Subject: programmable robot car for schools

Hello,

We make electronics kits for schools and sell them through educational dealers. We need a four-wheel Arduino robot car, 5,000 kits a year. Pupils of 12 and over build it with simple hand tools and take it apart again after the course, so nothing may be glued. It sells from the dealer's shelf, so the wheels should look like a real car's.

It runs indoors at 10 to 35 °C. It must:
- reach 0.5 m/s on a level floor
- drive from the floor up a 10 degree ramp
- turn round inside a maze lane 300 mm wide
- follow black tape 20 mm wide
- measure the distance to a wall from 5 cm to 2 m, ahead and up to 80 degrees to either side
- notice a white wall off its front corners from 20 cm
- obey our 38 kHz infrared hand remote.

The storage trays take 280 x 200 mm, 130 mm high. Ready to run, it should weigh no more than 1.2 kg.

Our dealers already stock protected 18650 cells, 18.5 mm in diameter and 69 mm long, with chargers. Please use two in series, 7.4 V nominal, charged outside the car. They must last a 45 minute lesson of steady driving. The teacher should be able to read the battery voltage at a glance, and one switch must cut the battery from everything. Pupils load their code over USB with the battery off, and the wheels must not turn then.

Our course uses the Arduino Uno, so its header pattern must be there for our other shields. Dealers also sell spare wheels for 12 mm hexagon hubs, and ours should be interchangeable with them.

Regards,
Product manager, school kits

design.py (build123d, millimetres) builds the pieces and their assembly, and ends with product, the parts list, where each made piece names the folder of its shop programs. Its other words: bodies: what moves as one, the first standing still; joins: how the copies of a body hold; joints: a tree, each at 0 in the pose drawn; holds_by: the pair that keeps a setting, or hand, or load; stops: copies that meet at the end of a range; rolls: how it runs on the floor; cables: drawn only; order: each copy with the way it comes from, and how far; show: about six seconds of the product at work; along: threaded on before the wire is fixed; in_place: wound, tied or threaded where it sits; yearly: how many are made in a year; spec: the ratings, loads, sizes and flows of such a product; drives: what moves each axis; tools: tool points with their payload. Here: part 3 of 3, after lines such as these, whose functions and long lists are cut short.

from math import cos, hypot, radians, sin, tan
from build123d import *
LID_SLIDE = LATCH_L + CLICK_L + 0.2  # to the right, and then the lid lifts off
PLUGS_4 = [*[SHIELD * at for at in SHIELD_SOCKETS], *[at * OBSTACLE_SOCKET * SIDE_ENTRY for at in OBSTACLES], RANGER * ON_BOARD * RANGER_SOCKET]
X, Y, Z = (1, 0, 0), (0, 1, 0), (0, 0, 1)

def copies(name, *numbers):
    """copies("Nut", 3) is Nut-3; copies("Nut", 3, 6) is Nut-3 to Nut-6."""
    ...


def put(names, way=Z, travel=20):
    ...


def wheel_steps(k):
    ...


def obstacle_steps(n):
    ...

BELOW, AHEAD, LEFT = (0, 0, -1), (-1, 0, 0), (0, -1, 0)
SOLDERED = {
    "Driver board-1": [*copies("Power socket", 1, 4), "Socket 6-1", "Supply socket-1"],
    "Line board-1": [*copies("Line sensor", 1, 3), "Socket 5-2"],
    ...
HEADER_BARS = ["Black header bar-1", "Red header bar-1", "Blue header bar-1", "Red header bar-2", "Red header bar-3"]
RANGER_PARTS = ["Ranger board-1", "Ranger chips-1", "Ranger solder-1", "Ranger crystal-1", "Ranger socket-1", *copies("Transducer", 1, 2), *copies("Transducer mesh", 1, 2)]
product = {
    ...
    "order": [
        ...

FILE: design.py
        put([*copies("Power plug", 1, 4), "Plug 6-1", "Supply plug-1"]),
        {"group": "line sensor", "steps": [{"put": ["Line board-1"]}, put(copies("Line sensor", 1, 3), BELOW), put(["Socket 5-2"]), put(copies("Short standoff", 1, 2)), put(copies("Nut M3", 5, 6), BELOW), put(["Plug 5-2"])]},
        put(["@line sensor"], BELOW), put(copies("Screw M3x6", 1, 2)),
        put(copies("Standoff", 1, 6)), put(copies("Screw M3x10", 1, 6), BELOW),
        {"group": "top", "steps": [
            {"put": ["Upper deck-1"]},
            put(["Battery case-1", "Battery contacts-1", "Switch knob-1"]), put(copies("Box screw", 1, 2), Z, 30),
            {"group": "controller", "steps": [{"put": ["Controller board-1"]}, put(SOLDERED["Controller board-1"])]},
            put(copies("Spacer", 5, 7)), put(["@controller"]), put(copies("Screw M3x12", 9, 11)),
            {"group": "pan unit", "steps": [{"put": ["Servo plate-1"]}, put(["Servo case-1", "Servo output-1", "Servo horn-1"]), put(["Spline screw-1", *copies("Servo screw", 1, 2)]), put(copies("Nut M2", 1, 2), BELOW)]},
            put(["@pan unit"]), put(copies("Screw M3x12", 5, 8)),
            put(copies("Short spacer", 1, 2)), *obstacle_steps(1), *obstacle_steps(2), put(copies("Screw M3x12", 12, 13)),
            put(copies("Nut M3", 7, 17), BELOW),
            put(copies("Voltmeter spacer", 1, 2)), put(["Voltmeter board-1", "Voltmeter display-1", "Voltmeter face-1"]), put(copies("Voltmeter screw", 1, 2)), put(copies("Voltmeter nut", 1, 2), BELOW),
            put(["Barrel plug-1"], LEFT), put(["Plug 4-4"], Plane(PLUGS_4[3]).z_dir, 10), put(["Plug 4-5"], Plane(PLUGS_4[4]).z_dir, 10)]},
        put(["@top"], Z, 30), put(copies("Screw M3x10", 15, 20)),
        *[step for k in range(4) for step in wheel_steps(k)],
        {"group": "shield", "steps": [
            {"put": ["Shield board-1"]}, put([*copies("Stacking header 8", 1, 2), *copies("Stacking header 6", 1, 2)], BELOW), *[put([bar, f"Header pins-{n}"]) for n, bar in enumerate(HEADER_BARS, 1)],
            put([*copies("Socket 4", 1, 3), "Socket 5-1", "Socket 6-2", *copies("Power socket", 5, 6), "Supply socket-2", "Infrared receiver-1", "Blue socket-1", "Serial socket-1"]),
            put(["Terminal housing-1", "Terminal clamps-1"]), put(["Jumper-1"])]},
        put(["@shield"]),
        put(["Ranger bracket-1"]), put(copies("Screw M2x6", 1, 2)), put(copies("Nut M2", 3, 4), BELOW, 8),
        put(RANGER_PARTS, X), put(copies("Screw M2x8", 1, 4), AHEAD), put(copies("Nut M2", 5, 8), X, 10), put(["Plug 4-6"], X, 10),
        put([*copies("Plug 4", 1, 3), "Plug 5-1", "Plug 6-2", *copies("Power plug", 5, 6), "Supply plug-2", "Servo plug-1"]),
        {"put": ["Cable tie-1"], "in_place": "tied"},
        put(copies("Cell", 1, 2), Z, 25), {"put": ["Battery lid-1"], "path": [[0, LID_SLIDE, 0], [0, 0, 20]]},
    ],
    "show": [{"move": {"roll": 260}, "seconds": 1.6}, {"move": {"pan": 80}, "seconds": 0.7}, {"move": {"pan": -80}, "seconds": 1.2}, {"move": {"pan": 0}, "seconds": 0.7}, {"move": {"roll": 0}, "seconds": 1.8}],
    "spec": {"size": [235, 160, 115], "grams": 1000, "volts": 7.4},
}
